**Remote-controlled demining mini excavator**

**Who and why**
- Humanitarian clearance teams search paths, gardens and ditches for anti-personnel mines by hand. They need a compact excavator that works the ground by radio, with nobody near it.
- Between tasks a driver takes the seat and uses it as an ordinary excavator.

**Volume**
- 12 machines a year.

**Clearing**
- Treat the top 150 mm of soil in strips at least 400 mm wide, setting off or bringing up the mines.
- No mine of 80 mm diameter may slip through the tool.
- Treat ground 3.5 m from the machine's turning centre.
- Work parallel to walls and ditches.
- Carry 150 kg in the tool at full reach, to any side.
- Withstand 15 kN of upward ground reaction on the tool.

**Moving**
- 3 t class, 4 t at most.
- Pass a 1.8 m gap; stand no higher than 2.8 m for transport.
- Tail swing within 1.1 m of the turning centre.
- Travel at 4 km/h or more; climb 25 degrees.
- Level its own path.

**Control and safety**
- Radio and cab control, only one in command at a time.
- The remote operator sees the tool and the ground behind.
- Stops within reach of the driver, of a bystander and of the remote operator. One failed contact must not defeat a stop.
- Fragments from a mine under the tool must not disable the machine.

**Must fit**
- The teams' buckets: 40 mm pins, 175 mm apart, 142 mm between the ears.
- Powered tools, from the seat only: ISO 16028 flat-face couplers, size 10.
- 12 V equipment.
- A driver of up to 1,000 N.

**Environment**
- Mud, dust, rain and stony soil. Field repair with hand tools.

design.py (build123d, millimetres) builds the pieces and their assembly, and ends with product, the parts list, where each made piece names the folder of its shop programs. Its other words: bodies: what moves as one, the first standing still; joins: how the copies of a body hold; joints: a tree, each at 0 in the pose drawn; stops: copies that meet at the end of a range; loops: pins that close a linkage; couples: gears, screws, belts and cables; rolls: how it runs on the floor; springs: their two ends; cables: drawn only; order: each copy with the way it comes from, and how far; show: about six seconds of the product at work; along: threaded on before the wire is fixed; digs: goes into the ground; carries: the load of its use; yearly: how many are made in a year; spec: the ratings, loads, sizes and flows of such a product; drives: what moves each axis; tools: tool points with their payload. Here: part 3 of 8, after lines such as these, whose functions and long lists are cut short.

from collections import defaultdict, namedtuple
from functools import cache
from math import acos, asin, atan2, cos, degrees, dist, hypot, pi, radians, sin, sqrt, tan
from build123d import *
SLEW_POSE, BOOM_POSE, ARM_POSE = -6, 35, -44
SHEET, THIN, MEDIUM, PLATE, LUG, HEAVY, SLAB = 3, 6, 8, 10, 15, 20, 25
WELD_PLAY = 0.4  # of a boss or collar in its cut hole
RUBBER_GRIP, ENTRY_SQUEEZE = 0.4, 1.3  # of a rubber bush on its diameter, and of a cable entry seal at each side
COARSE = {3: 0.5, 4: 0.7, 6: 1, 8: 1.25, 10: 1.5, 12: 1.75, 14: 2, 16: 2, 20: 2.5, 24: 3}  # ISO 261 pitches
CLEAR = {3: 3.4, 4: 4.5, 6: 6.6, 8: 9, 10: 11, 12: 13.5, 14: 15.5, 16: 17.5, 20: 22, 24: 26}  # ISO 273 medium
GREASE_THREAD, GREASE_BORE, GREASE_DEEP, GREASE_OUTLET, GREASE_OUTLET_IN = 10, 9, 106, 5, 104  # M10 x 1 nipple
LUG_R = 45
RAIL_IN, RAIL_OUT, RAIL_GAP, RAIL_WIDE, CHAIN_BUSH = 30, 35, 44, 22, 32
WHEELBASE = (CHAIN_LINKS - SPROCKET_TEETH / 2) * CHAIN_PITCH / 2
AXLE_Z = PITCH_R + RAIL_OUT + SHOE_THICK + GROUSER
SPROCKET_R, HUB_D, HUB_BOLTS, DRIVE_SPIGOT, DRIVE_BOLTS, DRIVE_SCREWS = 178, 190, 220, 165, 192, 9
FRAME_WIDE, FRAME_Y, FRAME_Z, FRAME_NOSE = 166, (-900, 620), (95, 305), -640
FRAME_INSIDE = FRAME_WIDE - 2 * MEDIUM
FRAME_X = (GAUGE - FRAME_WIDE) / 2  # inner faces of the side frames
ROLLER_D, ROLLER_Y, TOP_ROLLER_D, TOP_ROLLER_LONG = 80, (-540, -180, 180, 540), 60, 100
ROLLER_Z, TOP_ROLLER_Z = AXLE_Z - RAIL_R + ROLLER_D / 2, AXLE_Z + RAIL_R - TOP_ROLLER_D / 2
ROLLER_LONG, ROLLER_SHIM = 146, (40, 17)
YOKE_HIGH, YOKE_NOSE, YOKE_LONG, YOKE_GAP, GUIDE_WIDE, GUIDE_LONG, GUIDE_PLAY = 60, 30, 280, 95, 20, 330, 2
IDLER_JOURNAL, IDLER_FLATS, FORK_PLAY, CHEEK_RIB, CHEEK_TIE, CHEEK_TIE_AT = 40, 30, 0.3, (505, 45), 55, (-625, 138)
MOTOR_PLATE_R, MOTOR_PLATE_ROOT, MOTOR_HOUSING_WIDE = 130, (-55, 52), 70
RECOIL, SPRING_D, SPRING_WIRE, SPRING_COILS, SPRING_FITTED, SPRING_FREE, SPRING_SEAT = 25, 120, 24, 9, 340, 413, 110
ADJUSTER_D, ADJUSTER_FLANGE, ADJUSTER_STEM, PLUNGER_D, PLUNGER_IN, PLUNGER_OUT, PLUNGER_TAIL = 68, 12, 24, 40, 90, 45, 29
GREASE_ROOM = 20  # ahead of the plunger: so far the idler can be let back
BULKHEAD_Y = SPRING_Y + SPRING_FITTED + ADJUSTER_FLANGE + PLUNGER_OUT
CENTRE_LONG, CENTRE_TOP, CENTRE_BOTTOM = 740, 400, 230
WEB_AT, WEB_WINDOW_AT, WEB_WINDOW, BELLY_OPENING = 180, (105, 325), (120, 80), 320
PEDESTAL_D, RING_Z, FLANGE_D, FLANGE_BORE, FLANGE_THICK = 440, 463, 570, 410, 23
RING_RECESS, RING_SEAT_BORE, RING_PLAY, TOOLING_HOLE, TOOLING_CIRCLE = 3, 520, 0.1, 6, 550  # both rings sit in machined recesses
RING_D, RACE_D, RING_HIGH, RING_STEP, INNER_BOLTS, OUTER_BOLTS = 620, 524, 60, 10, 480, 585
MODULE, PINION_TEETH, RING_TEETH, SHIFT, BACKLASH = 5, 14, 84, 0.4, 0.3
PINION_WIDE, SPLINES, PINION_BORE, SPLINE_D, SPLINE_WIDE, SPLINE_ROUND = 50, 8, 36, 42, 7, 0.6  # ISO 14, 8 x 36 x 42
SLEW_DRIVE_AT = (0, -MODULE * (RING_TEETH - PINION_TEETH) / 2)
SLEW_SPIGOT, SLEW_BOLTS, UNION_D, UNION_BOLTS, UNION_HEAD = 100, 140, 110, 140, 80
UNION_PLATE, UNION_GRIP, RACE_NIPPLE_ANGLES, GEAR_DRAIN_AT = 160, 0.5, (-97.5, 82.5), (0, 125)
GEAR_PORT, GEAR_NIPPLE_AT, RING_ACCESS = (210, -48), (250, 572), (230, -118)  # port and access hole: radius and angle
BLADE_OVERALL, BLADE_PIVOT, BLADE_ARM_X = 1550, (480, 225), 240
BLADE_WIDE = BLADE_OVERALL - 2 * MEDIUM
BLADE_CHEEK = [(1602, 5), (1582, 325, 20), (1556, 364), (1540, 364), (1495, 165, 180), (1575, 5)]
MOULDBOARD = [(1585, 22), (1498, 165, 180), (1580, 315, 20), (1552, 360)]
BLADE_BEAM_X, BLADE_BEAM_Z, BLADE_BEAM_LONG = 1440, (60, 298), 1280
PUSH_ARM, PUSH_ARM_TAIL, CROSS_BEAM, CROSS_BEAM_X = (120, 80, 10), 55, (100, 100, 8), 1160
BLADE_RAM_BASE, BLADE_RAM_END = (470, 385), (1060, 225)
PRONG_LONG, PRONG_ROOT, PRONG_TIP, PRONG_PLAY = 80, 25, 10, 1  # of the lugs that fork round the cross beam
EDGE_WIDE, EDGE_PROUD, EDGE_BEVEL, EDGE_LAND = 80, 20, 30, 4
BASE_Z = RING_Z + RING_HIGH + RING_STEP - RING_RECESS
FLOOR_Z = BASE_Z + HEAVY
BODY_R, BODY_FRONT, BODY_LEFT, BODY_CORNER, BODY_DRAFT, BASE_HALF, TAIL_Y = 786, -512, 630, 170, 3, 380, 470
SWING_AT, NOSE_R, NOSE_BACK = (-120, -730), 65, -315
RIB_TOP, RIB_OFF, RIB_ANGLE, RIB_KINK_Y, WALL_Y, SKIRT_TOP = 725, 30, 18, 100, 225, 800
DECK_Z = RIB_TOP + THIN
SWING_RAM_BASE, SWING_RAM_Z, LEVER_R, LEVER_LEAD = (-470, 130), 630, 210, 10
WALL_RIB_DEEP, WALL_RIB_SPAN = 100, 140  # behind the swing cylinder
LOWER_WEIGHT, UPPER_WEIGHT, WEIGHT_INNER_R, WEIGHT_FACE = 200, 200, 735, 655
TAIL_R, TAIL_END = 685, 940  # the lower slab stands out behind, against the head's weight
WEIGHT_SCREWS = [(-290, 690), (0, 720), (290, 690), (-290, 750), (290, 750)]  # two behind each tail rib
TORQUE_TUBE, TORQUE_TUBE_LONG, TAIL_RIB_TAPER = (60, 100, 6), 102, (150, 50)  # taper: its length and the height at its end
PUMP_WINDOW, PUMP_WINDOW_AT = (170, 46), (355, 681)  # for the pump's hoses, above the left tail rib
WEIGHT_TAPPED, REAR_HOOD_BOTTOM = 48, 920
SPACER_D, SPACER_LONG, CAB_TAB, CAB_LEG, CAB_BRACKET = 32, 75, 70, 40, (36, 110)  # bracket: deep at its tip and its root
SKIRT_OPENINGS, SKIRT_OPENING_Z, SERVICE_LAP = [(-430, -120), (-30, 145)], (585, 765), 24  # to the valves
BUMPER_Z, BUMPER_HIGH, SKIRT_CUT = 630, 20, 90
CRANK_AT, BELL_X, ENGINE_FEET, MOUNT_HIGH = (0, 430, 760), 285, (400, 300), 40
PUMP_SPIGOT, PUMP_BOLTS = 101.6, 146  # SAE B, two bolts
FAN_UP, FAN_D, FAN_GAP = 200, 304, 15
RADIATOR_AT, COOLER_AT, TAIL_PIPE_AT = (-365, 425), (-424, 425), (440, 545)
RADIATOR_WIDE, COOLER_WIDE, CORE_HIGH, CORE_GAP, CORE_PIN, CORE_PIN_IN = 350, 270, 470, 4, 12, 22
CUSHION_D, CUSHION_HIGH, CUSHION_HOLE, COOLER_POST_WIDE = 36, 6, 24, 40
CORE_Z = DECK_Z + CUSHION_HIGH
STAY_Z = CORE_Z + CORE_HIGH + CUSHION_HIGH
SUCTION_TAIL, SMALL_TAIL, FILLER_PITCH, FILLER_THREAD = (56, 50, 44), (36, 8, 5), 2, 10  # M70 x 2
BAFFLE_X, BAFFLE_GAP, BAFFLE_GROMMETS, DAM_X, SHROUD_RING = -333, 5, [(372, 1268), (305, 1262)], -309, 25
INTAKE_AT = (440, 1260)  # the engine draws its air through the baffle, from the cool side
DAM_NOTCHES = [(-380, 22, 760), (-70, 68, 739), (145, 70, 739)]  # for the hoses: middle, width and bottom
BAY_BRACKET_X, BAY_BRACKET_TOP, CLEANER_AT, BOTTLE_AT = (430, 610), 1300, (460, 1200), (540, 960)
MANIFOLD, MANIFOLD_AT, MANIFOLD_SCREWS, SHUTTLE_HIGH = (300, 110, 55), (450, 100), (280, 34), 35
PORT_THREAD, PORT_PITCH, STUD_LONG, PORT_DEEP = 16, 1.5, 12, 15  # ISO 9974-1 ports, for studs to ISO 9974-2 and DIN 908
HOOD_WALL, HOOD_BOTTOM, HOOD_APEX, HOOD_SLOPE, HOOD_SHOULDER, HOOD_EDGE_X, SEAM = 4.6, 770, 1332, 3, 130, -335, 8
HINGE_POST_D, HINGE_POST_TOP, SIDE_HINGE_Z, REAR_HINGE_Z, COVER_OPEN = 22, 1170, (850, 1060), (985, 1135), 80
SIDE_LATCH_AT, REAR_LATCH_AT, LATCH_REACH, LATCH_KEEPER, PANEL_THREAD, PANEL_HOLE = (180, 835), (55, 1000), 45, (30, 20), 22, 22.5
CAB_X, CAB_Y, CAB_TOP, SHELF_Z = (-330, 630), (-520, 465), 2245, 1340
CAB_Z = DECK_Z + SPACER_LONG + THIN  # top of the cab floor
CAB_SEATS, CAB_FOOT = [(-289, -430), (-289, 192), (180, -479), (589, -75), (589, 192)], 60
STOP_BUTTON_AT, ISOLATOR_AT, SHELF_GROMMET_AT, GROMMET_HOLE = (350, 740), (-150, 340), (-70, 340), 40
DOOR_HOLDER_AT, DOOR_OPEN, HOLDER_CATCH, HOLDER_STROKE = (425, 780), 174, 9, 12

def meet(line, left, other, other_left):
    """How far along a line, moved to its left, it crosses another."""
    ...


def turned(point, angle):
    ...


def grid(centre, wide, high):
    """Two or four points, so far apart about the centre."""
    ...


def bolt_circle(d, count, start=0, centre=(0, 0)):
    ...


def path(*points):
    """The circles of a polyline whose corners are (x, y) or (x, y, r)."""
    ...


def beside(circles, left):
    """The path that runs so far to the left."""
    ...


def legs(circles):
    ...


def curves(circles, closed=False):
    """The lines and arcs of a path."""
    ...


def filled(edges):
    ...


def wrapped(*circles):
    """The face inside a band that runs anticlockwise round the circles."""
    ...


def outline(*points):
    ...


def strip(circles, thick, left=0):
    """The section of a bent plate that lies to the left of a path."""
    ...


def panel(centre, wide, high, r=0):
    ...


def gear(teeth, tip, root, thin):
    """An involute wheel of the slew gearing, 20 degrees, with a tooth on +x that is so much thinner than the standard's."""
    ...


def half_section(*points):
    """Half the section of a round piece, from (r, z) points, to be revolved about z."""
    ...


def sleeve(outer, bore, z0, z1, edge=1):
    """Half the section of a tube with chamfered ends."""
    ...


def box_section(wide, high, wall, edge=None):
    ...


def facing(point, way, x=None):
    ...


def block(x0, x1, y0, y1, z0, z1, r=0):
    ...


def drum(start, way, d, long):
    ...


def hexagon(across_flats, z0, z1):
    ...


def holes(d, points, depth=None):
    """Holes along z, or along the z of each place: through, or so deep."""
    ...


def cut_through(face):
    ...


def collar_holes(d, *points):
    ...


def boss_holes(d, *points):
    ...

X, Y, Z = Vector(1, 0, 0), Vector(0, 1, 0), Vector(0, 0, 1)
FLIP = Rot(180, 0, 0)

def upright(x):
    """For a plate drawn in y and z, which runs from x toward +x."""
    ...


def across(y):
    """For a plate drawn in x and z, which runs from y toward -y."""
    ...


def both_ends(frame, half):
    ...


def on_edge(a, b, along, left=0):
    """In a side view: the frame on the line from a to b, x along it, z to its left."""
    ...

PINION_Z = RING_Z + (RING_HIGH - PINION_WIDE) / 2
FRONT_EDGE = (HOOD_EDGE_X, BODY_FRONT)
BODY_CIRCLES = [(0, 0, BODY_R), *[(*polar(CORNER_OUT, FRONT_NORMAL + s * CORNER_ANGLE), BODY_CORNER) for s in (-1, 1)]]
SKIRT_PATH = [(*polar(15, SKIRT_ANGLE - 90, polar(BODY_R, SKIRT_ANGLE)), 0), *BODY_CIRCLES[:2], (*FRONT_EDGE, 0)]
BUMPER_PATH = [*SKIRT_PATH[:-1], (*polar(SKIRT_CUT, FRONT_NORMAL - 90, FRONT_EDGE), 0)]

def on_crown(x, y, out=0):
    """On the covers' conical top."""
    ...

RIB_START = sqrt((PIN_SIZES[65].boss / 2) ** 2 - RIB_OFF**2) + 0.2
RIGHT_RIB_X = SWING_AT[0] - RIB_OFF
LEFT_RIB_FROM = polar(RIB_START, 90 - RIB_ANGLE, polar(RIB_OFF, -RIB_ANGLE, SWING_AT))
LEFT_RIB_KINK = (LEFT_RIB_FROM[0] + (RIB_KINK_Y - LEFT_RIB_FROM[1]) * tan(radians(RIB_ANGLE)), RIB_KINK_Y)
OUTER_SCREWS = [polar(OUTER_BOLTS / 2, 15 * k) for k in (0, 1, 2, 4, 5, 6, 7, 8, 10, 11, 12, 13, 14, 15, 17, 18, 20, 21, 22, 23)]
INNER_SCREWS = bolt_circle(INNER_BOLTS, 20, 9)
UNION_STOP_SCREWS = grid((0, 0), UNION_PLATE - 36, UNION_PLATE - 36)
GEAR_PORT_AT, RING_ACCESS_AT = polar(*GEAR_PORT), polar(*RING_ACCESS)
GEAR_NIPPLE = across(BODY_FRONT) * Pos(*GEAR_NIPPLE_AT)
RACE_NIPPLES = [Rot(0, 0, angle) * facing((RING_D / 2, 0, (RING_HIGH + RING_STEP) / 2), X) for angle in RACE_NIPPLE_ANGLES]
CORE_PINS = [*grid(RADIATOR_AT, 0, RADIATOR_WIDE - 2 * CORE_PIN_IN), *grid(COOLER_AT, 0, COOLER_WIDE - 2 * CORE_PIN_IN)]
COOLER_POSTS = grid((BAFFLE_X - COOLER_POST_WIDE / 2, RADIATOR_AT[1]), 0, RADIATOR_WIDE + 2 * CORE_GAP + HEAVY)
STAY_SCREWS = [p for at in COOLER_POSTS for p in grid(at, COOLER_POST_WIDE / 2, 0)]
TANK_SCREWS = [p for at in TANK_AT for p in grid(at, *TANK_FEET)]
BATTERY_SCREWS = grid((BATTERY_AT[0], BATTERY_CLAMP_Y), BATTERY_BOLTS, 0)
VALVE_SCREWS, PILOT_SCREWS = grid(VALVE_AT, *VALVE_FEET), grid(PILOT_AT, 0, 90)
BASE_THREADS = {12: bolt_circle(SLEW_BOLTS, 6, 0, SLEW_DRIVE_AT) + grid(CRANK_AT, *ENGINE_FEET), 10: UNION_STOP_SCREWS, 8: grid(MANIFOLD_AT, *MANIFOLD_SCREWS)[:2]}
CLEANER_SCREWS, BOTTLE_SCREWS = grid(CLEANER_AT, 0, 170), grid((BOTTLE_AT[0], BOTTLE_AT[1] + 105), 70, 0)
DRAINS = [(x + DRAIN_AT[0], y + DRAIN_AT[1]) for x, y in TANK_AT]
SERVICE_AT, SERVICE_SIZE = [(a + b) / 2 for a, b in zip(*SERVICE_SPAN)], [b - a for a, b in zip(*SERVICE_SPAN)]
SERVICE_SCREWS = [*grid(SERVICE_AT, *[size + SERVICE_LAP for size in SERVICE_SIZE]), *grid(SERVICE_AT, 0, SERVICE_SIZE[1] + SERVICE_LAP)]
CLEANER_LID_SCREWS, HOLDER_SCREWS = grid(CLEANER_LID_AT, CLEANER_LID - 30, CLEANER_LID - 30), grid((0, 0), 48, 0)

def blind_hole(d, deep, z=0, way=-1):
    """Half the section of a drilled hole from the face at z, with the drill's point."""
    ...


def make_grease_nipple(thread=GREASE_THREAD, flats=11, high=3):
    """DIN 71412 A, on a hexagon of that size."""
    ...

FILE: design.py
def make_yoke_head():
    with BuildPart() as part:
        with BuildSketch():
            RectangleRounded(YOKE_GAP + 2 * SLAB, YOKE_HIGH, 2)
            Circle(SPRING_SEAT / 2)
        extrude(amount=SLAB)
        Hole(CLEAR[ADJUSTER_STEM] / 2)
    return part.part


def make_recoil_spring():
    with BuildPart() as part:
        Cylinder(SPRING_D / 2, SPRING_FITTED, align=(Align.CENTER, Align.CENTER, Align.MIN))
        Hole(SPRING_D / 2 - SPRING_WIRE)
    return part.part


ADJUSTER_TIP, ADJUSTER_END = -SLAB - 33, SPRING_FITTED + ADJUSTER_FLANGE
ADJUSTER_FLOOR = ADJUSTER_END - PLUNGER_IN - GREASE_ROOM


def make_adjuster():
    """The grease cylinder: its stem and nut preload the spring, and its shoulder ends the recoil."""
    stem, body, flange = ADJUSTER_STEM / 2, ADJUSTER_D / 2, SPRING_SEAT / 2
    with BuildPart() as part:
        revolve(half_section((0, ADJUSTER_TIP), (stem - 2, ADJUSTER_TIP), (stem, ADJUSTER_TIP + 2), (stem, RECOIL), (body - 1, RECOIL), (body, RECOIL + 1), (body, SPRING_FITTED), (flange, SPRING_FITTED), (flange, ADJUSTER_END), (0, ADJUSTER_END)))
        revolve(half_section((0, ADJUSTER_END), (PLUNGER_D / 2 + 1, ADJUSTER_END), (PLUNGER_D / 2, ADJUSTER_END - 2), (PLUNGER_D / 2, ADJUSTER_FLOOR), (0, ADJUSTER_FLOOR)), mode=Mode.SUBTRACT)
    return part.part


PLUNGER_LONG, PLUNGER_SPIGOT, PLUNGER_GROOVE = PLUNGER_IN + PLUNGER_OUT, 20, (10, 9, 32)  # groove: from the tip, wide, across


def make_plunger():
    r, spigot, (at, wide, across_) = PLUNGER_D / 2 - 0.04, PLUNGER_SPIGOT / 2, PLUNGER_GROOVE
    end = PLUNGER_LONG + PLUNGER_TAIL
    with BuildPart() as part:
        revolve(half_section((0, 0), (r - 1, 0), (r, 1), (r, at), (across_ / 2, at), (across_ / 2, at + wide), (r, at + wide), (r, PLUNGER_LONG), (spigot, PLUNGER_LONG), (spigot, end - 1), (spigot - 1, end), (0, end)))
        Hole(GREASE_BORE / 2)
        holes(GREASE_THREAD, [(0, 0, end)], 12)
    return part.part


def make_plunger_seal():
    """A U-cup with its lips toward the grease and a back-up ring behind; the lips are drawn free."""
    inner, outer, half = PLUNGER_GROOVE[2] / 2, PLUNGER_D / 2, PLUNGER_GROOVE[1] / 2 - 0.5
    with BuildPart() as part:
        revolve(half_section((inner - 0.3, -half), (inner + 1, -half), (inner + 2, -1), (outer - 1, -half), (outer + 0.4, -half), (outer - 0.1, 0), (outer - 0.1, half), (inner, half), (inner, 0)))
    return part.part


def make_grease():
    with BuildPart() as part:
        add(drum((0, 0, 0), Z, PLUNGER_D, GREASE_ROOM))
    return part.part


def make_roller_shaft(long, thread):
    """A sealed roller's shaft with its end collars, tapped at both ends."""
    half = long / 2
    with BuildPart() as part:
        revolve(half_section((0, -half), (20, -half), (20, 6 - half), (14, 6 - half), (14, half - 6), (20, half - 6), (20, half), (0, half)))
        holes(thread, both_ends(Pos(), half), 2 * thread + 2)
    return part.part


def make_roller_shell(d, long, flange):
    """A flanged roller is waisted between its treads."""
    half, tread = long / 2 - 6.2, RAIL_GAP / 2 + RAIL_WIDE + 2
    upper = [(d / 2 - flange, RAIL_GAP / 2 - 6), (d / 2, RAIL_GAP / 2), (d / 2, tread), (d / 2 + flange, tread + 3), (d / 2 + flange, half - 6), (d / 2 - 12, half)] if flange else [(d / 2, half - 2), (d / 2 - 2, half)]
    with BuildPart() as part:
        revolve(half_section(*upper, (14.1, half), (14.1, -half), *[(r, -z) for r, z in upper[::-1]]))
    return part.part


def make_roller_shim():
    """A pack of 0.5 leaves, made up to fill the gap; drawn as one"""
    with BuildPart() as part:
        extrude(round_section(ROLLER_SHIM[0]), (FRAME_INSIDE - ROLLER_LONG) / 2)
        Hole(ROLLER_SHIM[1] / 2)
    return part.part


# ================================================================ Lower frame
def make_left_frame_half():
    """Two halves, welded along the top, make a track frame: a channel, open below, cut back at its nose for the idler."""
    half, (bottom, top), (front, back) = FRAME_WIDE / 2, FRAME_Z, FRAME_Y
    bend = 2.5 * MEDIUM
    with BuildPart() as part:
        extrude(across(back) * strip(path((half, bottom), (half, top, bend), (0, top)), MEDIUM), back - front)
        cut_through(upright(0) * outline((front - 1, top - bend - 6), (FRAME_NOSE, top - bend - 6, 4), (FRAME_NOSE, top + 1), (front - 1, top + 1)))
        cut_through(upright(0) * outline((front - 1, bottom - 1), (front + 150, bottom - 1), (front - 1, bottom + 75)))
        cut_through(upright(0) * panel((BULKHEAD_Y + 85, AXLE_Z - 5), 110, 50, 20))
        holes(CLEAR[16], [facing((0, y, ROLLER_Z), X) for y in ROLLER_Y])
    return part.part


def make_right_frame_half():
    left = make_left_frame_half()
    with BuildPart() as part:
        mirror(left, Plane.YZ)
    return part.part


def make_idler_guide():
    with BuildPart() as part:
        extrude(panel((GUIDE_LONG / 2, 0), GUIDE_LONG, GUIDE_WIDE), LUG)
    return part.part


def make_cheek_rib():
    """On the outside of each cheek, level with the idler's shaft, and on past the cheek's root."""
    long, wide = CHEEK_RIB
    with BuildPart() as part:
        extrude(outline((0, 0), (long, 0), (long, 12), (long - 120, wide), (100, wide), (0, 12)), LUG)
    return part.part


def make_cheek_tie():
    with BuildPart() as part:
        extrude(panel((0, 0), FRAME_INSIDE, CHEEK_TIE), LUG)
    return part.part


def make_bulkhead():
    half, top = FRAME_INSIDE / 2, FRAME_Z[1] - MEDIUM - AXLE_Z
    with BuildPart() as part:
        extrude(outline((-half, -40), (half, -40), (half, top, 14), (-half, top, 14)), LUG)
        Hole(PLUNGER_SPIGOT / 2 + 0.25)
    return part.part


CENTRE_FRONT = CENTRE_LONG / 2 + PLATE
MOTOR_PLATE_LINE = [(CENTRE_FRONT - WHEELBASE / 2, MOTOR_PLATE_ROOT[0], 0), (0, 0, MOTOR_PLATE_R), (CENTRE_FRONT - WHEELBASE / 2, MOTOR_PLATE_ROOT[1], 0)]


def make_motor_housing():
    """A wall round the motor plate's rim, which makes a channel of it from the centre box to the drive."""
    with BuildPart() as part:
        extrude(strip(MOTOR_PLATE_LINE, PLATE), MOTOR_HOUSING_WIDE)
    return part.part


def make_motor_plate():
    """About the sprocket's axis: x to the rear, y up."""
    with BuildPart() as part:
        extrude(wrapped(*MOTOR_PLATE_LINE), LUG)
        Hole(DRIVE_SPIGOT / 2)
        holes(CLEAR[12], bolt_circle(DRIVE_BOLTS, DRIVE_SCREWS, 90))
    return part.part


def make_roller_bracket():
    foot = FRAME_Z[1] - TOP_ROLLER_Z
    with BuildPart() as part:
        extrude(wrapped((-55, foot, 0), (55, foot, 0), (0, 0, 22)), PLATE)
        Hole(CLEAR[12] / 2)
    return part.part


def centre_line(z, knee, end_z):
    """The middle of a centre plate: level at z, then down to the side frames."""
    right = [(knee, z, 3 * PLATE), (FRAME_X - 64, end_z, 3 * PLATE), (FRAME_X, end_z)]
    return [(-x, *rest) for x, *rest in right[::-1]] + right


CENTRE_LINES = centre_line(CENTRE_TOP - PLATE / 2, 350, 275), centre_line(CENTRE_BOTTOM + PLATE / 2, 390, 175)
TRAVEL_HOSE_AT, BLADE_HOSE_AT = (215, 315), (92, 350)


def make_centre_top():
    with BuildPart() as part:
        extrude(across(0) * strip(path(*CENTRE_LINES[0]), PLATE, -PLATE / 2), CENTRE_LONG / 2, both=True)
        Hole(UNION_D / 2 + 0.5)
        holes(10, bolt_circle(UNION_BOLTS, 4, 45))
        holes(PORT_THREAD, [GEAR_DRAIN_AT])
    return part.part


def make_centre_bottom():
    with BuildPart() as part:
        extrude(across(0) * strip(path(*CENTRE_LINES[1]), PLATE, -PLATE / 2), CENTRE_LONG / 2, both=True)
        cut_through(panel((0, 0), BELLY_OPENING, BELLY_OPENING, 80))
    return part.part


def centre_wall(hose_at, wide, high):
    top, bottom = CENTRE_LINES
    with BuildPart() as part:
        extrude(outline(*[(x, z - 13) for x, z, *_ in bottom], *[(x, z + 13) for x, z, *_ in top[::-1]]), PLATE)
        for at in grid((0, hose_at[1]), 2 * hose_at[0], 0):
            cut_through(panel(at, wide, high, 20))
    return part.part


def make_centre_front():
    return centre_wall(BLADE_HOSE_AT, 46, 46)


def make_centre_rear():
    return centre_wall(TRAVEL_HOSE_AT, 130, 70)


def make_cross_web():
    """Two of these and two side webs stand under the pedestal, and take its tilting moment out to the track frames."""
    top, bottom = beside(path(*CENTRE_LINES[0]), -PLATE / 2), beside(path(*CENTRE_LINES[1]), PLATE / 2)
    with BuildPart() as part:
        extrude(filled([*curves(top), *curves(bottom), *[Edge.make_line(legs(top)[k][k], legs(bottom)[k][k]) for k in (0, -1)]]), PLATE, dir=Z)
        for at in grid((0, WEB_WINDOW_AT[1]), 2 * WEB_WINDOW_AT[0], 0):
            cut_through(panel(at, *WEB_WINDOW, 20))
    return part.part


def make_side_web():
    with BuildPart() as part:
        extrude(panel((0, (CENTRE_TOP + CENTRE_BOTTOM) / 2), 2 * WEB_AT - PLATE, CENTRE_TOP - CENTRE_BOTTOM - 2 * PLATE), PLATE)
    return part.part


def make_pedestal():
    with BuildPart() as part:
        with BuildSketch():
            Circle(PEDESTAL_D / 2)
            Circle(PEDESTAL_D / 2 - PLATE, mode=Mode.SUBTRACT)
        extrude(amount=RING_Z - FLANGE_THICK - CENTRE_TOP)
    return part.part


def make_ring_flange():
    with BuildPart() as part:
        with BuildSketch():
            Circle(FLANGE_D / 2)
            Circle(FLANGE_BORE / 2, mode=Mode.SUBTRACT)
        extrude(amount=SLAB)
        holes(RACE_D + RING_PLAY, [(0, 0, SLAB)], SLAB - FLANGE_THICK)
        holes(12, INNER_SCREWS)
        holes(TOOLING_HOLE, bolt_circle(TOOLING_CIRCLE, 6))
    return part.part


def lug(reach, below, above, d=40):
    """About its pin; its foot lies so far back along x, from below to above."""
    with BuildPart() as part:
        extrude(wrapped((-reach, below, 0), (0, 0, LUG_R), (-reach, above, 0)), LUG)
        collar_holes(d, (0, 0))
    return part.part


def make_blade_pivot_lug():
    return lug(BLADE_PIVOT[0] - CENTRE_FRONT, 5, 150)


def make_blade_base_lug():
    """Its foot spans the front wall from the bottom plate to the top plate."""
    x, z = BLADE_RAM_BASE
    return lug(x - CENTRE_FRONT, CENTRE_BOTTOM - z, CENTRE_TOP - z)


# ================================================================ Slew
def race(inner):
    """Half the section of one ring of the slew bearing, with the ball row between them."""
    r, middle, play = RACE_D / 2, (RING_HIGH + RING_STEP) / 2, 0 if inner else 0.15
    track = [(r + play, middle - 10 - play), (r + 10 + 2 * play, middle), (r + play, middle + 10 + play)]
    if inner:
        return half_section((0, 0), (r, 0), *track, (r, RING_HIGH), (0, RING_HIGH))
    return half_section((r + play, RING_STEP), *track, (r + play, RING_HIGH + RING_STEP), (RING_D / 2, RING_HIGH + RING_STEP), (RING_D / 2, RING_STEP))


def make_inner_ring():
    pitch = MODULE * RING_TEETH / 2
    with BuildPart() as part:
        revolve(race(True))
        cut_through(Rot(0, 0, SLEW_POSE - 90) * gear(RING_TEETH, pitch + MODULE * (1.25 + SHIFT), pitch - MODULE * (1 - SHIFT), -BACKLASH))
        with Locations(*[(*p, RING_HIGH) for p in INNER_SCREWS]):
            CounterBoreHole(CLEAR[12] / 2, 10, 13)
    return part.part


def make_outer_ring():
    with BuildPart() as part:
        revolve(race(False))
        holes(12, [(*p, RING_HIGH + RING_STEP) for p in OUTER_SCREWS], 32)
        holes(GREASE_THREAD, RACE_NIPPLES, 10)
        holes(GREASE_OUTLET, RACE_NIPPLES, (RING_D - RACE_D) / 2)
    return part.part


PINION_R = MODULE * (PINION_TEETH / 2 + 1 + SHIFT)


def splines(play=0):
    """The straight teeth of the slew drive's shaft, so much smaller than their slots."""
    low, high = PINION_BORE / 2 - 1, SPLINE_D / 2 - 6 * play
    return [Rot(0, 0, 360 * k / SPLINES) * panel(((low + high) / 2, 0), high - low, SPLINE_WIDE - play, SPLINE_ROUND) for k in range(SPLINES)]


def make_pinion():
    root = PINION_R - 2.25 * MODULE
    with BuildPart() as part:
        with BuildSketch() as teeth:
            add(gear(PINION_TEETH, PINION_R, root, BACKLASH))
            fillet([corner for corner in teeth.vertices() if hypot(corner.X, corner.Y) < root + 0.01], 0.38 * MODULE)
        extrude(amount=PINION_WIDE)
        Hole(PINION_BORE / 2)
        for slot in splines():
            cut_through(slot)
    return part.part


def make_pinion_washer():
    with BuildPart() as part:
        revolve(sleeve(48, CLEAR[12], 0, THIN, 0.5))
    return part.part


def make_slew_motor():
    """Piston motor with reducer, brake and crossover valve, on its flange."""
    with BuildPart() as part:
        revolve(half_section((25.1, -24), (SLEW_SPIGOT / 2 - 0.05, -24), (SLEW_SPIGOT / 2 - 0.05, 0), (83, 0), (83, 18), (57, 18), (57, 120), (50, 128), (50, 170), (0, 170), (0, 40.2), (25.1, 40.2)))
        add(block(-40, 40, -38, 38, 170, 215, 8))
        add([drum((40, y, 195), X, 22, 12) for y in (-19, 19)])
        holes(CLEAR[12], bolt_circle(SLEW_BOLTS, 6))
    return part.part


def make_slew_shaft():
    """The reducer's output, from the pinion's lower face."""
    r, top = PINION_BORE / 2 - 0.02, FLOOR_Z + 40 - PINION_Z
    with BuildPart() as part:
        revolve(half_section((0, 0.5), (r, 0.5), (r, PINION_WIDE), (25, PINION_WIDE), (25, top), (0, top)))
        for tooth in splines(0.05):
            extrude(Pos(0, 0, 0.5) * tooth, PINION_WIDE - 0.5)
        holes(12, [Pos(0, 0, 0.5) * FLIP], 28)
    return part.part


def make_union_body():
    """The rotary union's body, on its flange; its ports lie in the centre box."""
    with BuildPart() as part:
        revolve(half_section((0, -125), (UNION_D / 2, -125), (UNION_D / 2, 0), (85, 0), (85, PLATE), (UNION_D / 2, PLATE), (UNION_D / 2, 115), (35.1, 115), (35.1, -94.8), (42.2, -94.8), (42.2, -105.2), (0, -105.2)))
        holes(CLEAR[10], bolt_circle(UNION_BOLTS, 4, 45))
    return part.part


def make_union_spindle():
    with BuildPart() as part:
        add([drum((0, 0, -105), Z, 84, 10), drum((0, 0, -105), Z, 70, 221), block(-UNION_HEAD / 2, UNION_HEAD / 2, -UNION_HEAD / 2, UNION_HEAD / 2, 115.2, 270, 8)])
    return part.part


def union_plate(thick, play):
    with BuildPart() as part:
        extrude(panel((0, 0), UNION_PLATE, UNION_PLATE, 18), thick)
        cut_through(panel((0, 0), UNION_HEAD + 2 * play, UNION_HEAD + 2 * play, 8 + play))
        holes(CLEAR[10], UNION_STOP_SCREWS)
    return part.part


def make_union_stop():
    """A plate on the upper frame, which turns the union's spindle and covers the hole round it."""
    return union_plate(THIN, 0.3)


def make_union_gasket():
    """It hugs the spindle, and keeps water and grit from the slew gear."""
    return union_plate(SHEET, -UNION_GRIP)


def make_grease_elbow():
    with BuildPart() as part:
        add([drum((0, 0, 0), -Z, GREASE_THREAD, 8), hexagon(14, 0, 28), drum((0, 0, GEAR_NIPPLE_AT[1] - FLOOR_Z), -Y, 8, 16)])
    return part.part


def make_gear_nipple():
    """A grease nipple with a hose tail behind its thread."""
    with BuildPart() as part:
        add([make_grease_nipple(GREASE_THREAD, 14, 6), drum((0, 0, 0), -Z, 6, 24)])
    return part.part

def make_blanking_plug():
    r = GROMMET_HOLE / 2
    with BuildPart() as part:
        revolve(half_section((0, -12), (r - 1, -12), (r + 0.3, -9), (r + 0.3, 0), (r + 4, 0), (r + 3, 3), (0, 3)))
    return part.part


# ================================================================ Blade
MOULDBOARD_LEGS = legs(path(*MOULDBOARD))


def make_mouldboard():
    with BuildPart() as part:
        extrude(strip(path(*MOULDBOARD), THIN), BLADE_WIDE / 2, both=True)
    return part.part


EDGE_RUN = (PLATE - EDGE_LAND) / tan(radians(EDGE_BEVEL))


def bevelled(long, wide):
    """A wear strip along x with its bevel at y = 0."""
    with BuildPart() as part:
        extrude(upright(-long / 2) * outline((0, 0), (wide, 0), (wide, PLATE), (EDGE_RUN, PLATE), (0, EDGE_LAND)), long)
    return part.part


def make_cutting_edge():
    return bevelled(BLADE_WIDE, EDGE_WIDE)


def make_blade_cheek():
    """Closes the mouldboard's end, with a straight front edge."""
    with BuildPart() as part:
        extrude(outline(*BLADE_CHEEK), MEDIUM)
    return part.part


def make_blade_beam():
    low, high = BLADE_BEAM_Z
    reach = [meet(((0, z), (1, z)), 0, leg, THIN) for z, leg in zip((low + THIN, high - THIN), MOULDBOARD_LEGS)]
    with BuildPart() as part:
        extrude(strip(path((reach[1], high), (BLADE_BEAM_X, high, 20), (BLADE_BEAM_X, low, 20), (reach[0], low)), THIN), BLADE_BEAM_LONG / 2, both=True)
    return part.part


def make_blade_rib():
    """Inside the beam, in line with a push arm"""
    back, low, high = BLADE_BEAM_X + THIN, BLADE_BEAM_Z[0] + THIN, BLADE_BEAM_Z[1] - THIN
    with BuildPart() as part:
        with BuildSketch():
            add(outline((back, low, 18), (1565, low), (1565, high), (back, high, 18)))
            add(strip(path(*MOULDBOARD[:2], MOULDBOARD[2][:2]), 100, THIN - 100), mode=Mode.SUBTRACT)
            add(panel((1600, 170), 120, 180), mode=Mode.SUBTRACT)
        extrude(amount=PLATE)
    return part.part


def make_blade_end():
    """Closes the beam; its ear takes a lashing chain."""
    back, (low, high) = BLADE_BEAM_X - 8, BLADE_BEAM_Z
    with BuildPart() as part:
        with BuildSketch():
            add(outline((back, low - 8, 20), (1565, low - 8), (1565, high + 4), (back + 85, high + 4), (back + 85, high + 60, 30), (back, high + 60, 30)))
            add(strip(path(*MOULDBOARD[:2], MOULDBOARD[2][:2]), 100, THIN - 100), mode=Mode.SUBTRACT)
            add(panel((1600, 170), 120, 180), mode=Mode.SUBTRACT)
        extrude(amount=PLATE)
        holes(32, [(back + 42, high + 28)])
    return part.part


PUSH_ARM_LONG = BLADE_BEAM_X - BLADE_PIVOT[0] + PUSH_ARM_TAIL
CROSS_BEAM_LONG = 2 * BLADE_ARM_X - PUSH_ARM[1]


def make_push_arm():
    with BuildPart() as part:
        extrude(upright(-PUSH_ARM_TAIL) * box_section(*PUSH_ARM), PUSH_ARM_LONG)
        boss_holes(40, (0, 0))
    return part.part


def make_push_arm_cap():
    with BuildPart() as part:
        extrude(panel((0, 0), PUSH_ARM[0] - 4, PUSH_ARM[1] - 4, 2 * PUSH_ARM[2] - 2), SHEET)
    return part.part


def make_cross_beam():
    with BuildPart() as part:
        extrude(box_section(*CROSS_BEAM), CROSS_BEAM_LONG / 2, both=True)
    return part.part


def make_blade_end_lug():
    """Forks round the cross beam, and so pushes along its top and bottom walls."""
    reach, (wide, high, wall) = CROSS_BEAM_X - BLADE_RAM_END[0], CROSS_BEAM
    prong = [(-reach, high / 2 + PRONG_ROOT, 0), (-reach - PRONG_LONG, high / 2 + PRONG_TIP, 0)]
    with BuildPart() as part:
        extrude(wrapped(*[(x, -y, r) for x, y, r in prong[::-1]], (0, 0, LUG_R), *prong), LUG)
        cut_through(panel((-reach - wide, 0), 2 * wide, high + PRONG_PLAY, 2 * wall))
        collar_holes(40, (0, 0))
    return part.part


# ================================================================ Upper frame
def nose_edge(y):
    """The left edge of the frame's nose, which runs beside the left rib."""
    return SWING_AT[0] + NOSE_R / cos(radians(RIB_ANGLE)) + (y - SWING_AT[1]) * tan(radians(RIB_ANGLE)), y, 0


NOSE_RIGHT = SWING_AT[0] - NOSE_R
HOSE_WAY_AT, HOSE_WAY = (-100, -572), (85, 65, 30)  # for eight hoses: wide, long and its corners
NOSE_SNIPE = 15


def base_blank():
    with BuildPart() as part:
        with BuildSketch():
            add(wrapped((*SWING_AT, NOSE_R), nose_edge(BODY_FRONT), (BASE_HALF, BODY_FRONT, 0), *[(s * (BASE_HALF - 50), BODY_R - 50, 50) for s in (1, -1)], (-BASE_HALF, BODY_FRONT, 0), (NOSE_RIGHT, BODY_FRONT, 0)))
            add(panel((0, CRANK_AT[1] + 30), 280, 220, 40), mode=Mode.SUBTRACT)
            Circle(UNION_D / 2 + 7, mode=Mode.SUBTRACT)
        extrude(amount=HEAVY)
        boss_holes(65, SWING_AT)
        holes(SLEW_SPIGOT, [SLEW_DRIVE_AT])
        holes(GROMMET_HOLE, [RING_ACCESS_AT])
        holes(CLEAR[20], WEIGHT_SCREWS)
    return part.part


def make_base_plate():
    """The recess below centres the slew ring on the slew drive's bore."""
    outer = RING_D + RING_PLAY
    with BuildPart() as part:
        add(base_blank())
        extrude(round_section(outer, (outer - RING_SEAT_BORE) / 2), RING_RECESS, mode=Mode.SUBTRACT)
        holes(CLEAR[12], OUTER_SCREWS)
        holes(GREASE_THREAD, [GEAR_PORT_AT])
        for d, points in BASE_THREADS.items():
            holes(d, points)
    return part.part


def make_right_floor():
    with BuildPart() as part:
        with BuildSketch():
            add(wrapped(*BODY_CIRCLES))
            add(panel((-BASE_HALF - 500, 0), 1000, 2000), mode=Mode.INTERSECT)
        extrude(amount=THIN)
        holes(60, [SWING_RAM_BASE, *DRAINS])
    return part.part


def make_left_floor():
    with BuildPart() as part:
        with BuildSketch():
            add(outline((BASE_HALF, BODY_FRONT), (BODY_LEFT, BODY_FRONT, 15), (BODY_LEFT, TAIL_Y), (BASE_HALF, sqrt(BODY_R**2 - BASE_HALF**2))))
        extrude(amount=PLATE)
        holes(60, [TAIL_PIPE_AT])
        holes(10, VALVE_SCREWS + PILOT_SCREWS)
        holes(8, grid(MANIFOLD_AT, *MANIFOLD_SCREWS)[2:])
    return part.part


RIB_HIGH = RIB_TOP - FLOOR_Z
RIB_WINDOWS = (330, 665)  # along the left rib
RIB_WINDOW_SIZES = (115, 75, 30), (150, 105, 35)  # long, high and their corners


def make_right_rib():
    front = SWING_AT[1] + RIB_START
    with BuildPart() as part:
        extrude(outline((front, 0), (WALL_Y, 0), (WALL_Y, RIB_HIGH), (front, RIB_HIGH)), LUG)
        cut_through(panel((90, RIB_HIGH / 2 + 5), 130, 90, 35))
    return part.part


def make_left_rib():
    with BuildPart() as part:
        extrude(strip(path(LEFT_RIB_FROM, (*LEFT_RIB_KINK, 50), (LEFT_RIB_KINK[0], WALL_Y)), LUG, -LUG), RIB_HIGH)
        for along, size in zip(RIB_WINDOWS, RIB_WINDOW_SIZES):
            extrude(on_edge(LEFT_RIB_FROM, LEFT_RIB_KINK, along) * panel((0, -RIB_HIGH / 2 - 5), *size), 30, both=True, mode=Mode.SUBTRACT)
    return part.part


def make_cross_wall():
    right = -sqrt((BODY_R - THIN) ** 2 - (WALL_Y + PLATE) ** 2)
    with BuildPart() as part:
        extrude(outline((right, 0), (BODY_LEFT - THIN, 0), (BODY_LEFT - THIN, RIB_HIGH), (right, RIB_HIGH)), PLATE)
        cut_through(Pos(0, -FLOOR_Z) * panel(PUMP_WINDOW_AT, *PUMP_WINDOW, 20))
    return part.part


def make_wall_rib():
    with BuildPart() as part:
        extrude(panel((WALL_RIB_DEEP / 2, RIB_HIGH / 2), WALL_RIB_DEEP, RIB_HIGH), PLATE)
    return part.part


def make_tail_rib():
    long, high, (taper, low) = WEIGHT_FACE - BAFFLE_GAP - WALL_Y - PLATE, TORQUE_TUBE[1], TAIL_RIB_TAPER
    with BuildPart() as part:
        extrude(outline((0, 0), (long, 0), (long, low), (long - taper, high), (0, high)), HEAVY)
    return part.part


def make_torque_tube():
    with BuildPart() as part:
        extrude(box_section(*TORQUE_TUBE), TORQUE_TUBE_LONG)
    return part.part


def make_rib_nose():
    """Carries a tail rib on ahead of the cross wall, and closes the torque tube but for a vent."""
    with BuildPart() as part:
        extrude(panel((0, 0), *TORQUE_TUBE[:2]), HEAVY)
        Hole(3)
    return part.part


def make_nose_web():
    """Closes the nose behind, against the twist of the swung boom; its sniped corners pass the ribs' welds and drain it"""
    left = LEFT_RIB_FROM[0] + (NOSE_BACK - PLATE - LEFT_RIB_FROM[1]) * tan(radians(RIB_ANGLE))
    with BuildPart() as part:
        extrude(outline((RIGHT_RIB_X, 0), (left, 0), (left, RIB_HIGH), (RIGHT_RIB_X, RIB_HIGH)), PLATE)
        chamfer(part.edges().filter_by(Axis.Z).group_by(Axis.Y)[0], NOSE_SNIPE)
    return part.part


def make_nose_plate():
    with BuildPart() as part:
        extrude(wrapped((*SWING_AT, NOSE_R), nose_edge(NOSE_BACK), (NOSE_RIGHT, NOSE_BACK, 0)), HEAVY)
        boss_holes(65, SWING_AT)
        cut_through(panel(HOSE_WAY_AT, *HOSE_WAY))
    return part.part


def make_right_skirt():
    """The dark band under the side cover, cut away for the swing cylinder."""
    with BuildPart() as part:
        extrude(Pos(0, 0, FLOOR_Z) * strip(SKIRT_PATH, THIN), SKIRT_TOP - FLOOR_Z)
        add(Rot(0, 0, -BODY_DRAFT) * block(turned(FRONT_EDGE, BODY_DRAFT)[0] - SKIRT_CUT, 0, -600, -450, 0, RIB_TOP - 15), mode=Mode.SUBTRACT)
    return part.part


def make_bumper():
    """A rubbing strip round the right skirt."""
    with BuildPart() as part:
        extrude(strip(BUMPER_PATH, THIN, -THIN), BUMPER_HIGH)
    return part.part


def make_left_skirt():
    side, (low, high) = upright(BODY_LEFT) * Pos(0, -FLOOR_Z), SKIRT_OPENING_Z
    holder = [(DOOR_HOLDER_AT[0] + y, DOOR_HOLDER_AT[1]) for y, _ in HOLDER_SCREWS]
    with BuildPart() as part:
        extrude(strip(path((nose_edge(BODY_FRONT + THIN)[0], BODY_FRONT), (BODY_LEFT, BODY_FRONT, 15), (BODY_LEFT, TAIL_Y - SEAM)), THIN), SKIRT_TOP - FLOOR_Z)
        for front, rear in SKIRT_OPENINGS:
            extrude(side * panel(((front + rear) / 2, (low + high) / 2), rear - front, high - low, 30), -THIN, mode=Mode.SUBTRACT)
        holes(PANEL_HOLE, [side * Pos(*STOP_BUTTON_AT)], THIN)
        holes(6, [side * Pos(*p) for p in SERVICE_SCREWS + holder], THIN)
        holes(GREASE_THREAD, [Pos(0, 0, -FLOOR_Z) * GEAR_NIPPLE], THIN)
    return part.part


def service_plate(centre, wide, high, screws):
    with BuildPart() as part:
        extrude(panel(centre, wide, high, 12), SHEET)
        holes(CLEAR[6], screws)
    return part.part


def make_service_cover():
    return service_plate(SERVICE_AT, *[size + 2 * SERVICE_LAP for size in SERVICE_SIZE], SERVICE_SCREWS)


def make_tank_deck():
    edge, front, rear = -305, CAB_SEATS[0][1], CAB_SEATS[1]
    inboard = [(edge, -600), (edge, front - 45), (NOSE_RIGHT, front - 45), (NOSE_RIGHT, front + 45), (edge, front + 45, 20), (edge, rear[1] - 25, 8), (rear[0] + 25, rear[1] - 25, 8)]
    with BuildPart() as part:
        with BuildSketch():
            add(wrapped(*beside(BODY_CIRCLES, THIN)))
            add(outline(*inboard, (rear[0] + 25, WALL_Y + PLATE), (edge + 5, WALL_Y + PLATE), (edge + 5, WEIGHT_FACE - 5), (-335, WEIGHT_FACE - 5), (-460, 565), (-562, TAIL_Y - 4), (-900, TAIL_Y - 4), (-900, -600)), mode=Mode.INTERSECT)
        extrude(amount=THIN)
        holes(90, [SWING_RAM_BASE])
        holes(50, DRAINS)
        holes(CLEAR[10], TANK_SCREWS)
        holes(CLEAR[8], BATTERY_SCREWS)
        holes(CUSHION_HOLE, CORE_PINS)
    return part.part


def make_swing_base_lug():
    return lug(WALL_Y - SWING_RAM_BASE[1], -75, 75)


def make_cab_tab():
    with BuildPart() as part:
        extrude(panel((0, 0), CAB_TAB, CAB_TAB, 3), LUG)
    return part.part


def make_cab_leg():
    """Ties a tab's free edge down to the floor."""
    with BuildPart() as part:
        extrude(panel((0, (FLOOR_Z + DECK_Z - LUG) / 2), CAB_LEG, DECK_Z - LUG - FLOOR_Z), PLATE)
    return part.part


def make_cab_bracket():
    """Stands out from the right rib, over the swing cylinder, under the cab's front right seat."""
    tip, root, (shallow, deep) = CAB_SEATS[0][0] - SPACER_D / 2, RIGHT_RIB_X - LUG, CAB_BRACKET
    with BuildPart() as part:
        extrude(outline((tip, -shallow), (tip + 55, -shallow, 30), (root, -deep), (root, 0), (tip, 0)), SLAB)
    return part.part


def make_baffle():
    """Stands round the radiator, up to the cab's shelf and the rear hood, so that the fan cannot draw its own hot air."""
    (_, front), (_, rear) = grid(RADIATOR_AT, 0, RADIATOR_WIDE + 2 * CORE_GAP)
    top, weight = STAY_Z, FLOOR_Z + LOWER_WEIGHT + UPPER_WEIGHT + BAFFLE_GAP
    flank, crown, shelf = sqrt(BODY_R**2 - BAFFLE_X**2) - BAFFLE_GAP, on_crown(BAFFLE_X, TAIL_Y).position.Z - BAFFLE_GAP, SHELF_Z - SHEET
    rim = [(WEIGHT_FACE - BAFFLE_GAP, DECK_Z), (WEIGHT_FACE - BAFFLE_GAP, weight), (flank, weight), (flank, crown - 8, HOOD_SHOULDER + 5), (CAB_Y[1], crown), (CAB_Y[1], shelf), (WALL_Y, shelf)]
    with BuildPart() as part:
        extrude(outline((WALL_Y, DECK_Z), (front, DECK_Z), (front, top), (rear, top), (rear, DECK_Z), *rim), SHEET)
        holes(GROMMET_HOLE, BAFFLE_GROMMETS)
        holes(SUCTION_TAIL[0] + WELD_PLAY, [INTAKE_AT])
    return part.part


STAY_TAPPED = 18


def make_cooler_post():
    """One stands before the radiator and one behind it; they carry the stays and stiffen the baffle."""
    high = STAY_Z - DECK_Z
    ends = [facing((x, high, HEAVY / 2), Y) for x, _ in grid((0, 0), COOLER_POST_WIDE / 2, 0)]
    with BuildPart() as part:
        extrude(panel((0, high / 2), COOLER_POST_WIDE, high), HEAVY)
        holes(8, ends, STAY_TAPPED)
        holes(6.8, ends, STAY_TAPPED + 3 * COARSE[8])
    return part.part


def make_cooler_stay():
    """From the front post's top over one pin of each cooler; the rear one is turned over."""
    (left, front), _, (right, _), (_, rear) = grid(COOLER_POSTS[0], COOLER_POST_WIDE - 2, HEAVY)
    radiator, cooler = CORE_PINS[::2]
    with BuildPart() as part:
        extrude(wrapped((left, front, 0), (right, front, 0), (right, rear, 0), (*radiator, CUSHION_D / 2 + 3), (*cooler, CUSHION_D / 2 + 3)), THIN)
        holes(CUSHION_HOLE, [radiator, cooler])
        holes(CLEAR[8], STAY_SCREWS[:2])
    return part.part


def make_cooler_cushion():
    """From the face of the plate in whose hole it sits."""
    with BuildPart() as part:
        add([drum((0, 0, 0), Z, CUSHION_D, CUSHION_HIGH + 0.5), drum((0, 0, 0), -Z, CUSHION_HOLE + RUBBER_GRIP, THIN)])
        Hole(CORE_PIN / 2)
    return part.part


def make_air_dam():
    """Carries the baffle on under the cab's floor."""
    front, top = BODY_FRONT + THIN, CAB_Z - THIN - 1
    with BuildPart() as part:
        extrude(outline((front, DECK_Z), (WALL_Y, DECK_Z), (WALL_Y, top), (front, top)), SHEET)
        for y, wide, bottom in DAM_NOTCHES:
            cut_through(panel((y, bottom + 60), wide, 120, 10))
    return part.part


def make_hinge_post():
    with BuildPart() as part:
        extrude(round_section(HINGE_POST_D), HINGE_POST_TOP - DECK_Z)
    return part.part


def make_latch_keeper():
    with BuildPart() as part:
        extrude(panel((0, LATCH_KEEPER[1] / 2), *LATCH_KEEPER, 2), THIN)
    return part.part


def spacer(d, long, thread, deep):
    with BuildPart() as part:
        revolve(half_section((0, 0), (d / 2 - 1, 0), (d / 2, 1), (d / 2, long - 1), (d / 2 - 1, long), (0, long)))
        holes(thread, [(0, 0, long)], deep)
        revolve(blind_hole(thread - COARSE[thread], deep + 8, long), mode=Mode.SUBTRACT)
    return part.part


def make_spacer():
    return spacer(SPACER_D, SPACER_LONG, 10, 26)


def make_bay_bracket():
    left, right = BAY_BRACKET_X
    with BuildPart() as part:
        extrude(outline((left, RIB_TOP), (right, RIB_TOP), (right, BAY_BRACKET_TOP, 30), (left, BAY_BRACKET_TOP, 30)), MEDIUM)
        holes(8, CLEANER_SCREWS + BOTTLE_SCREWS)
    return part.part


def weight_plan(r, end):
    """The counterweight's slabs follow the tail, and leave room for the engine."""
    with BuildSketch() as plan:
        with Locations((0, end - r)):
            Circle(r)
        add(panel((0, TAIL_Y + r), 2 * r, 2 * r), mode=Mode.INTERSECT)
        with BuildSketch(mode=Mode.SUBTRACT):
            Circle(WEIGHT_INNER_R)
            add(panel((0, 0), 2 * r, 2 * WEIGHT_FACE), mode=Mode.INTERSECT)
        fillet(plan.vertices(), 12)
    return plan.sketch


def make_lower_weight():
    with BuildPart() as part:
        extrude(weight_plan(TAIL_R, TAIL_END), LOWER_WEIGHT, dir=Z)
        holes(20, [Pos(*p) * FLIP for p in WEIGHT_SCREWS], WEIGHT_TAPPED)
        holes(20 - COARSE[20], [Pos(*p) * FLIP for p in WEIGHT_SCREWS], WEIGHT_TAPPED + 3 * COARSE[20])
    return part.part


def make_upper_weight():
    with BuildPart() as part:
        extrude(weight_plan(BODY_R, BODY_R), UPPER_WEIGHT, dir=Z)
    return part.part


# ================================================================ Engine and cooling, bought
def make_engine():
    """Three-cylinder diesel about its crankshaft: fan at -x, flywheel housing at +x, injection pump to the rear."""
    foot = FLOOR_Z + MOUNT_HIGH - CRANK_AT[2]
    with BuildPart() as part:
        add([block(-165, 165, -85, 85, -185, -70, 25), block(-205, 205, -115, 115, -70, 250, 12), block(-195, 195, -90, 90, 250, 335, 10), block(-180, 180, -58, 58, 335, 395, 25), drum((-110, 0, 395), Z, 45, 22)])
        add([block(-235, -205, -105, 150, -70, 190, 10), drum((205, 0, 0), X, 330, BELL_X - 205), block(215, 275, -85, 85, 120, 175)])
        add([block(x - 25, x + 25, -175, 175, foot, foot + 12, 10) for x in (-ENGINE_FEET[0] / 2, ENGINE_FEET[0] / 2)])
        add([block(x - 20, x + 20, -95, 95, foot + 12, -70) for x in (-185, 185)])
        # Starter, alternator, exhaust and inlet manifolds, injection pump, injectors, oil filter
        add([drum((20, -148, 40), X, 85, 190), drum((70, -150, 100), X, 48, 110), drum((-240, -138, 265), X, 115, 130), block(-80, 190, -135, -90, 270, 320, 15), block(-130, 130, 90, 140, 275, 330, 15)])
        add([block(-205, -40, 115, 175, 70, 195, 8), *[drum((x, 148, 195), Z, 20, 40) for x in (-150, -115, -80)], *[drum((x, 74, 335), Z, 20, 45) for x in (-110, 0, 110)], drum((-90, 115, -10), Y, 80, 85)])
        add(drum((-40, 148, 105), X, 50, 75))  # the governor's actuator
        # Belt over the crank, fan and alternator pulleys; the fan
        extrude(upright(-262) * wrapped((0, 0, 65), (0, FAN_UP, 52), (-138, 265, 36)), 14)
        add([drum((-270, 0, 0), X, 136, 36), drum((-298, 0, FAN_UP), X, 110, 100), drum((-268, -138, 265), X, 78, 30)])
        blade = outline((45, -18), (FAN_D / 2 - 1.5, -42, 18), (FAN_D / 2 - 1.5, 42, 18), (45, 18))
        add([Solid.extrude(upright(-286) * Pos(0, FAN_UP) * Rot(0, 0, 60 * k) * Rot(15, 0, 0) * blade, (3, 0, 0)) for k in range(6)])
        holes(CLEAR[12], [(*p, foot + 12) for p in grid((0, 0), *ENGINE_FEET)], 12)
        holes(PUMP_SPIGOT, [facing((BELL_X, 0, 0), X)], 45)
        holes(14, [facing((BELL_X, y, 0), X) for y in (-PUMP_BOLTS / 2, PUMP_BOLTS / 2)], 28)
        holes(8, [*[(245, y, 175) for y in (-65, 65)], *[facing((x, 115, 205), Y) for x in (70, 120)]], 20)
    return part.part


def make_engine_mount():
    """Its rubber core is captive in a steel cup, which snubs it every way."""
    cup = MOUNT_HIGH - 9
    with BuildPart() as part:
        revolve(half_section((0, -16), (6, -16), (6, 0), (34, 0), (34, cup, 5), (22, cup), (22, MOUNT_HIGH - 4), (30, MOUNT_HIGH - 4), (30, MOUNT_HIGH), (0, MOUNT_HIGH)))
        holes(12, [(0, 0, MOUNT_HIGH)], 18)
    return part.part


PUMP_PORT, PUMP_PORTS = 78, ((-24, 55), (24, 85), (0, 172), (0, 213))  # the pressure ports, below


def make_pump():
    """Twin piston pump and two gear sections on an SAE B flange, with its splined coupling."""
    with BuildPart() as part:
        extrude(wrapped((-PUMP_BOLTS / 2, 0, 16), (0, 0, 62), (PUMP_BOLTS / 2, 0, 16), (0, 0, 62)), 20)
        add([drum((0, 0, 0), -Z, PUMP_SPIGOT - 0.05, 10), drum((0, 0, 0), -Z, 60, 44), block(-58, 58, -65, 65, 20, 150, 18), block(-45, 45, -45, 45, 150, 195, 12), block(-38, 38, -38, 38, 195, 230, 12)])
        add([drum((-58, 5, 110), -X, SUCTION_TAIL[1], 24), *[drum((x, -PUMP_PORT, z), Y, 22, 45) for x, z in PUMP_PORTS]])
        holes(CLEAR[14], [(*p, 20) for p in grid((0, 0), PUMP_BOLTS, 0)], 20)
    return part.part


def make_muffler():
    """On its foot, with the pipe from the manifold and the tail pipe down through the floor."""
    tail = (TAIL_PIPE_AT[0], TAIL_PIPE_AT[1] - CRANK_AT[1])
    with BuildPart() as part:
        add([block(218, 272, -82, 82, 175, 181), block(240, 250, -20, 45, 181, 240), drum((205, 45, 300), X, 150, 255)])
        add([drum((190, -113, 295), X, 40, 70), drum((240, -125, 295), Y, 36, 110), drum((*tail, 300), -Z, 38, CRANK_AT[2] + 300 - BASE_Z + 10)])
        holes(CLEAR[8], [(245, y, 181) for y in (-65, 65)], 6)
    return part.part


def make_fuel_filter():
    """About its flange, which faces -z; the bowl hangs along -y."""
    with BuildPart() as part:
        add([block(-36, 36, -14, 14, 0, 6), block(-14, 14, -14, 14, 6, 60), drum((0, -14, 44), -Y, 70, 120)])
        holes(CLEAR[8], [(x, 0, 6) for x in (-25, 25)], 6)
    return part.part


def make_air_cleaner():
    with BuildPart() as part:
        add([block(-25, 25, -97, 97, 0, 4), block(-25, 25, -40, 40, 4, 30), drum((-130, 0, 82), X, 135, 250), drum((-130, 0, 82), X, 145, 40), drum((120, 0, 82), X, 50, 30), drum((-60, 0, 82), Z, SUCTION_TAIL[1], 90)])
        holes(CLEAR[8], [(0, y, 4) for y in (-85, 85)], 4)
    return part.part


def make_coolant_bottle():
    with BuildPart() as part:
        add([block(-50, 50, 60, 118, 0, 4), block(-55, 55, -80, 80, 0, 85, 20), drum((0, 80, 50), Y, 40, 14)])
        holes(CLEAR[8], [(x, 105, 4) for x in (-35, 35)], 4)
    return part.part


def core(thick, wide):
    """A cooler's finned core across x, with a header and two pins at the top and the bottom."""
    with BuildPart() as part:
        add([block(-thick / 2 + 3, thick / 2 - 3, -wide / 2, wide / 2, 0, CORE_HIGH), *[block(-thick / 2, thick / 2, -wide / 2, wide / 2, z, z + 40, 5) for z in (0, CORE_HIGH - 40)]])
        add([block(-thick, thick, -wide / 2 + 15, wide / 2 - 15, z, z + 6) for z in range(55, CORE_HIGH - 55, 22)], mode=Mode.SUBTRACT)
        add([drum((*p, z), way, CORE_PIN, CUSHION_HIGH + THIN - 1) for p in grid((0, 0), 0, wide - 2 * CORE_PIN_IN) for z, way in ((0, -Z), (CORE_HIGH, Z))])
    return part.part


def make_radiator():
    half, aside, fan, bore = RADIATOR_WIDE / 2, CRANK_AT[1] - RADIATOR_AT[1], CRANK_AT[2] + FAN_UP - CORE_Z, FAN_D + 2 * FAN_GAP
    with BuildPart() as part:
        add(core(60, RADIATOR_WIDE))
        add([block(26, 62, -half, half, fan - 180, fan + 180), drum((0, -90, CORE_HIGH), Z, 45, 24), drum((30, 60, CORE_HIGH - 23), X, 32, 35), drum((30, 110, 20), X, 32, 35)])
        add(drum((62, aside, fan), X, bore + 4, SHROUD_RING))  # two thirds of the fan's blades run in this ring
        add(drum((31, aside, fan), X, bore, 31 + SHROUD_RING), mode=Mode.SUBTRACT)
    return part.part


COOLER_PORTS = (104, CORE_HIGH - 20)
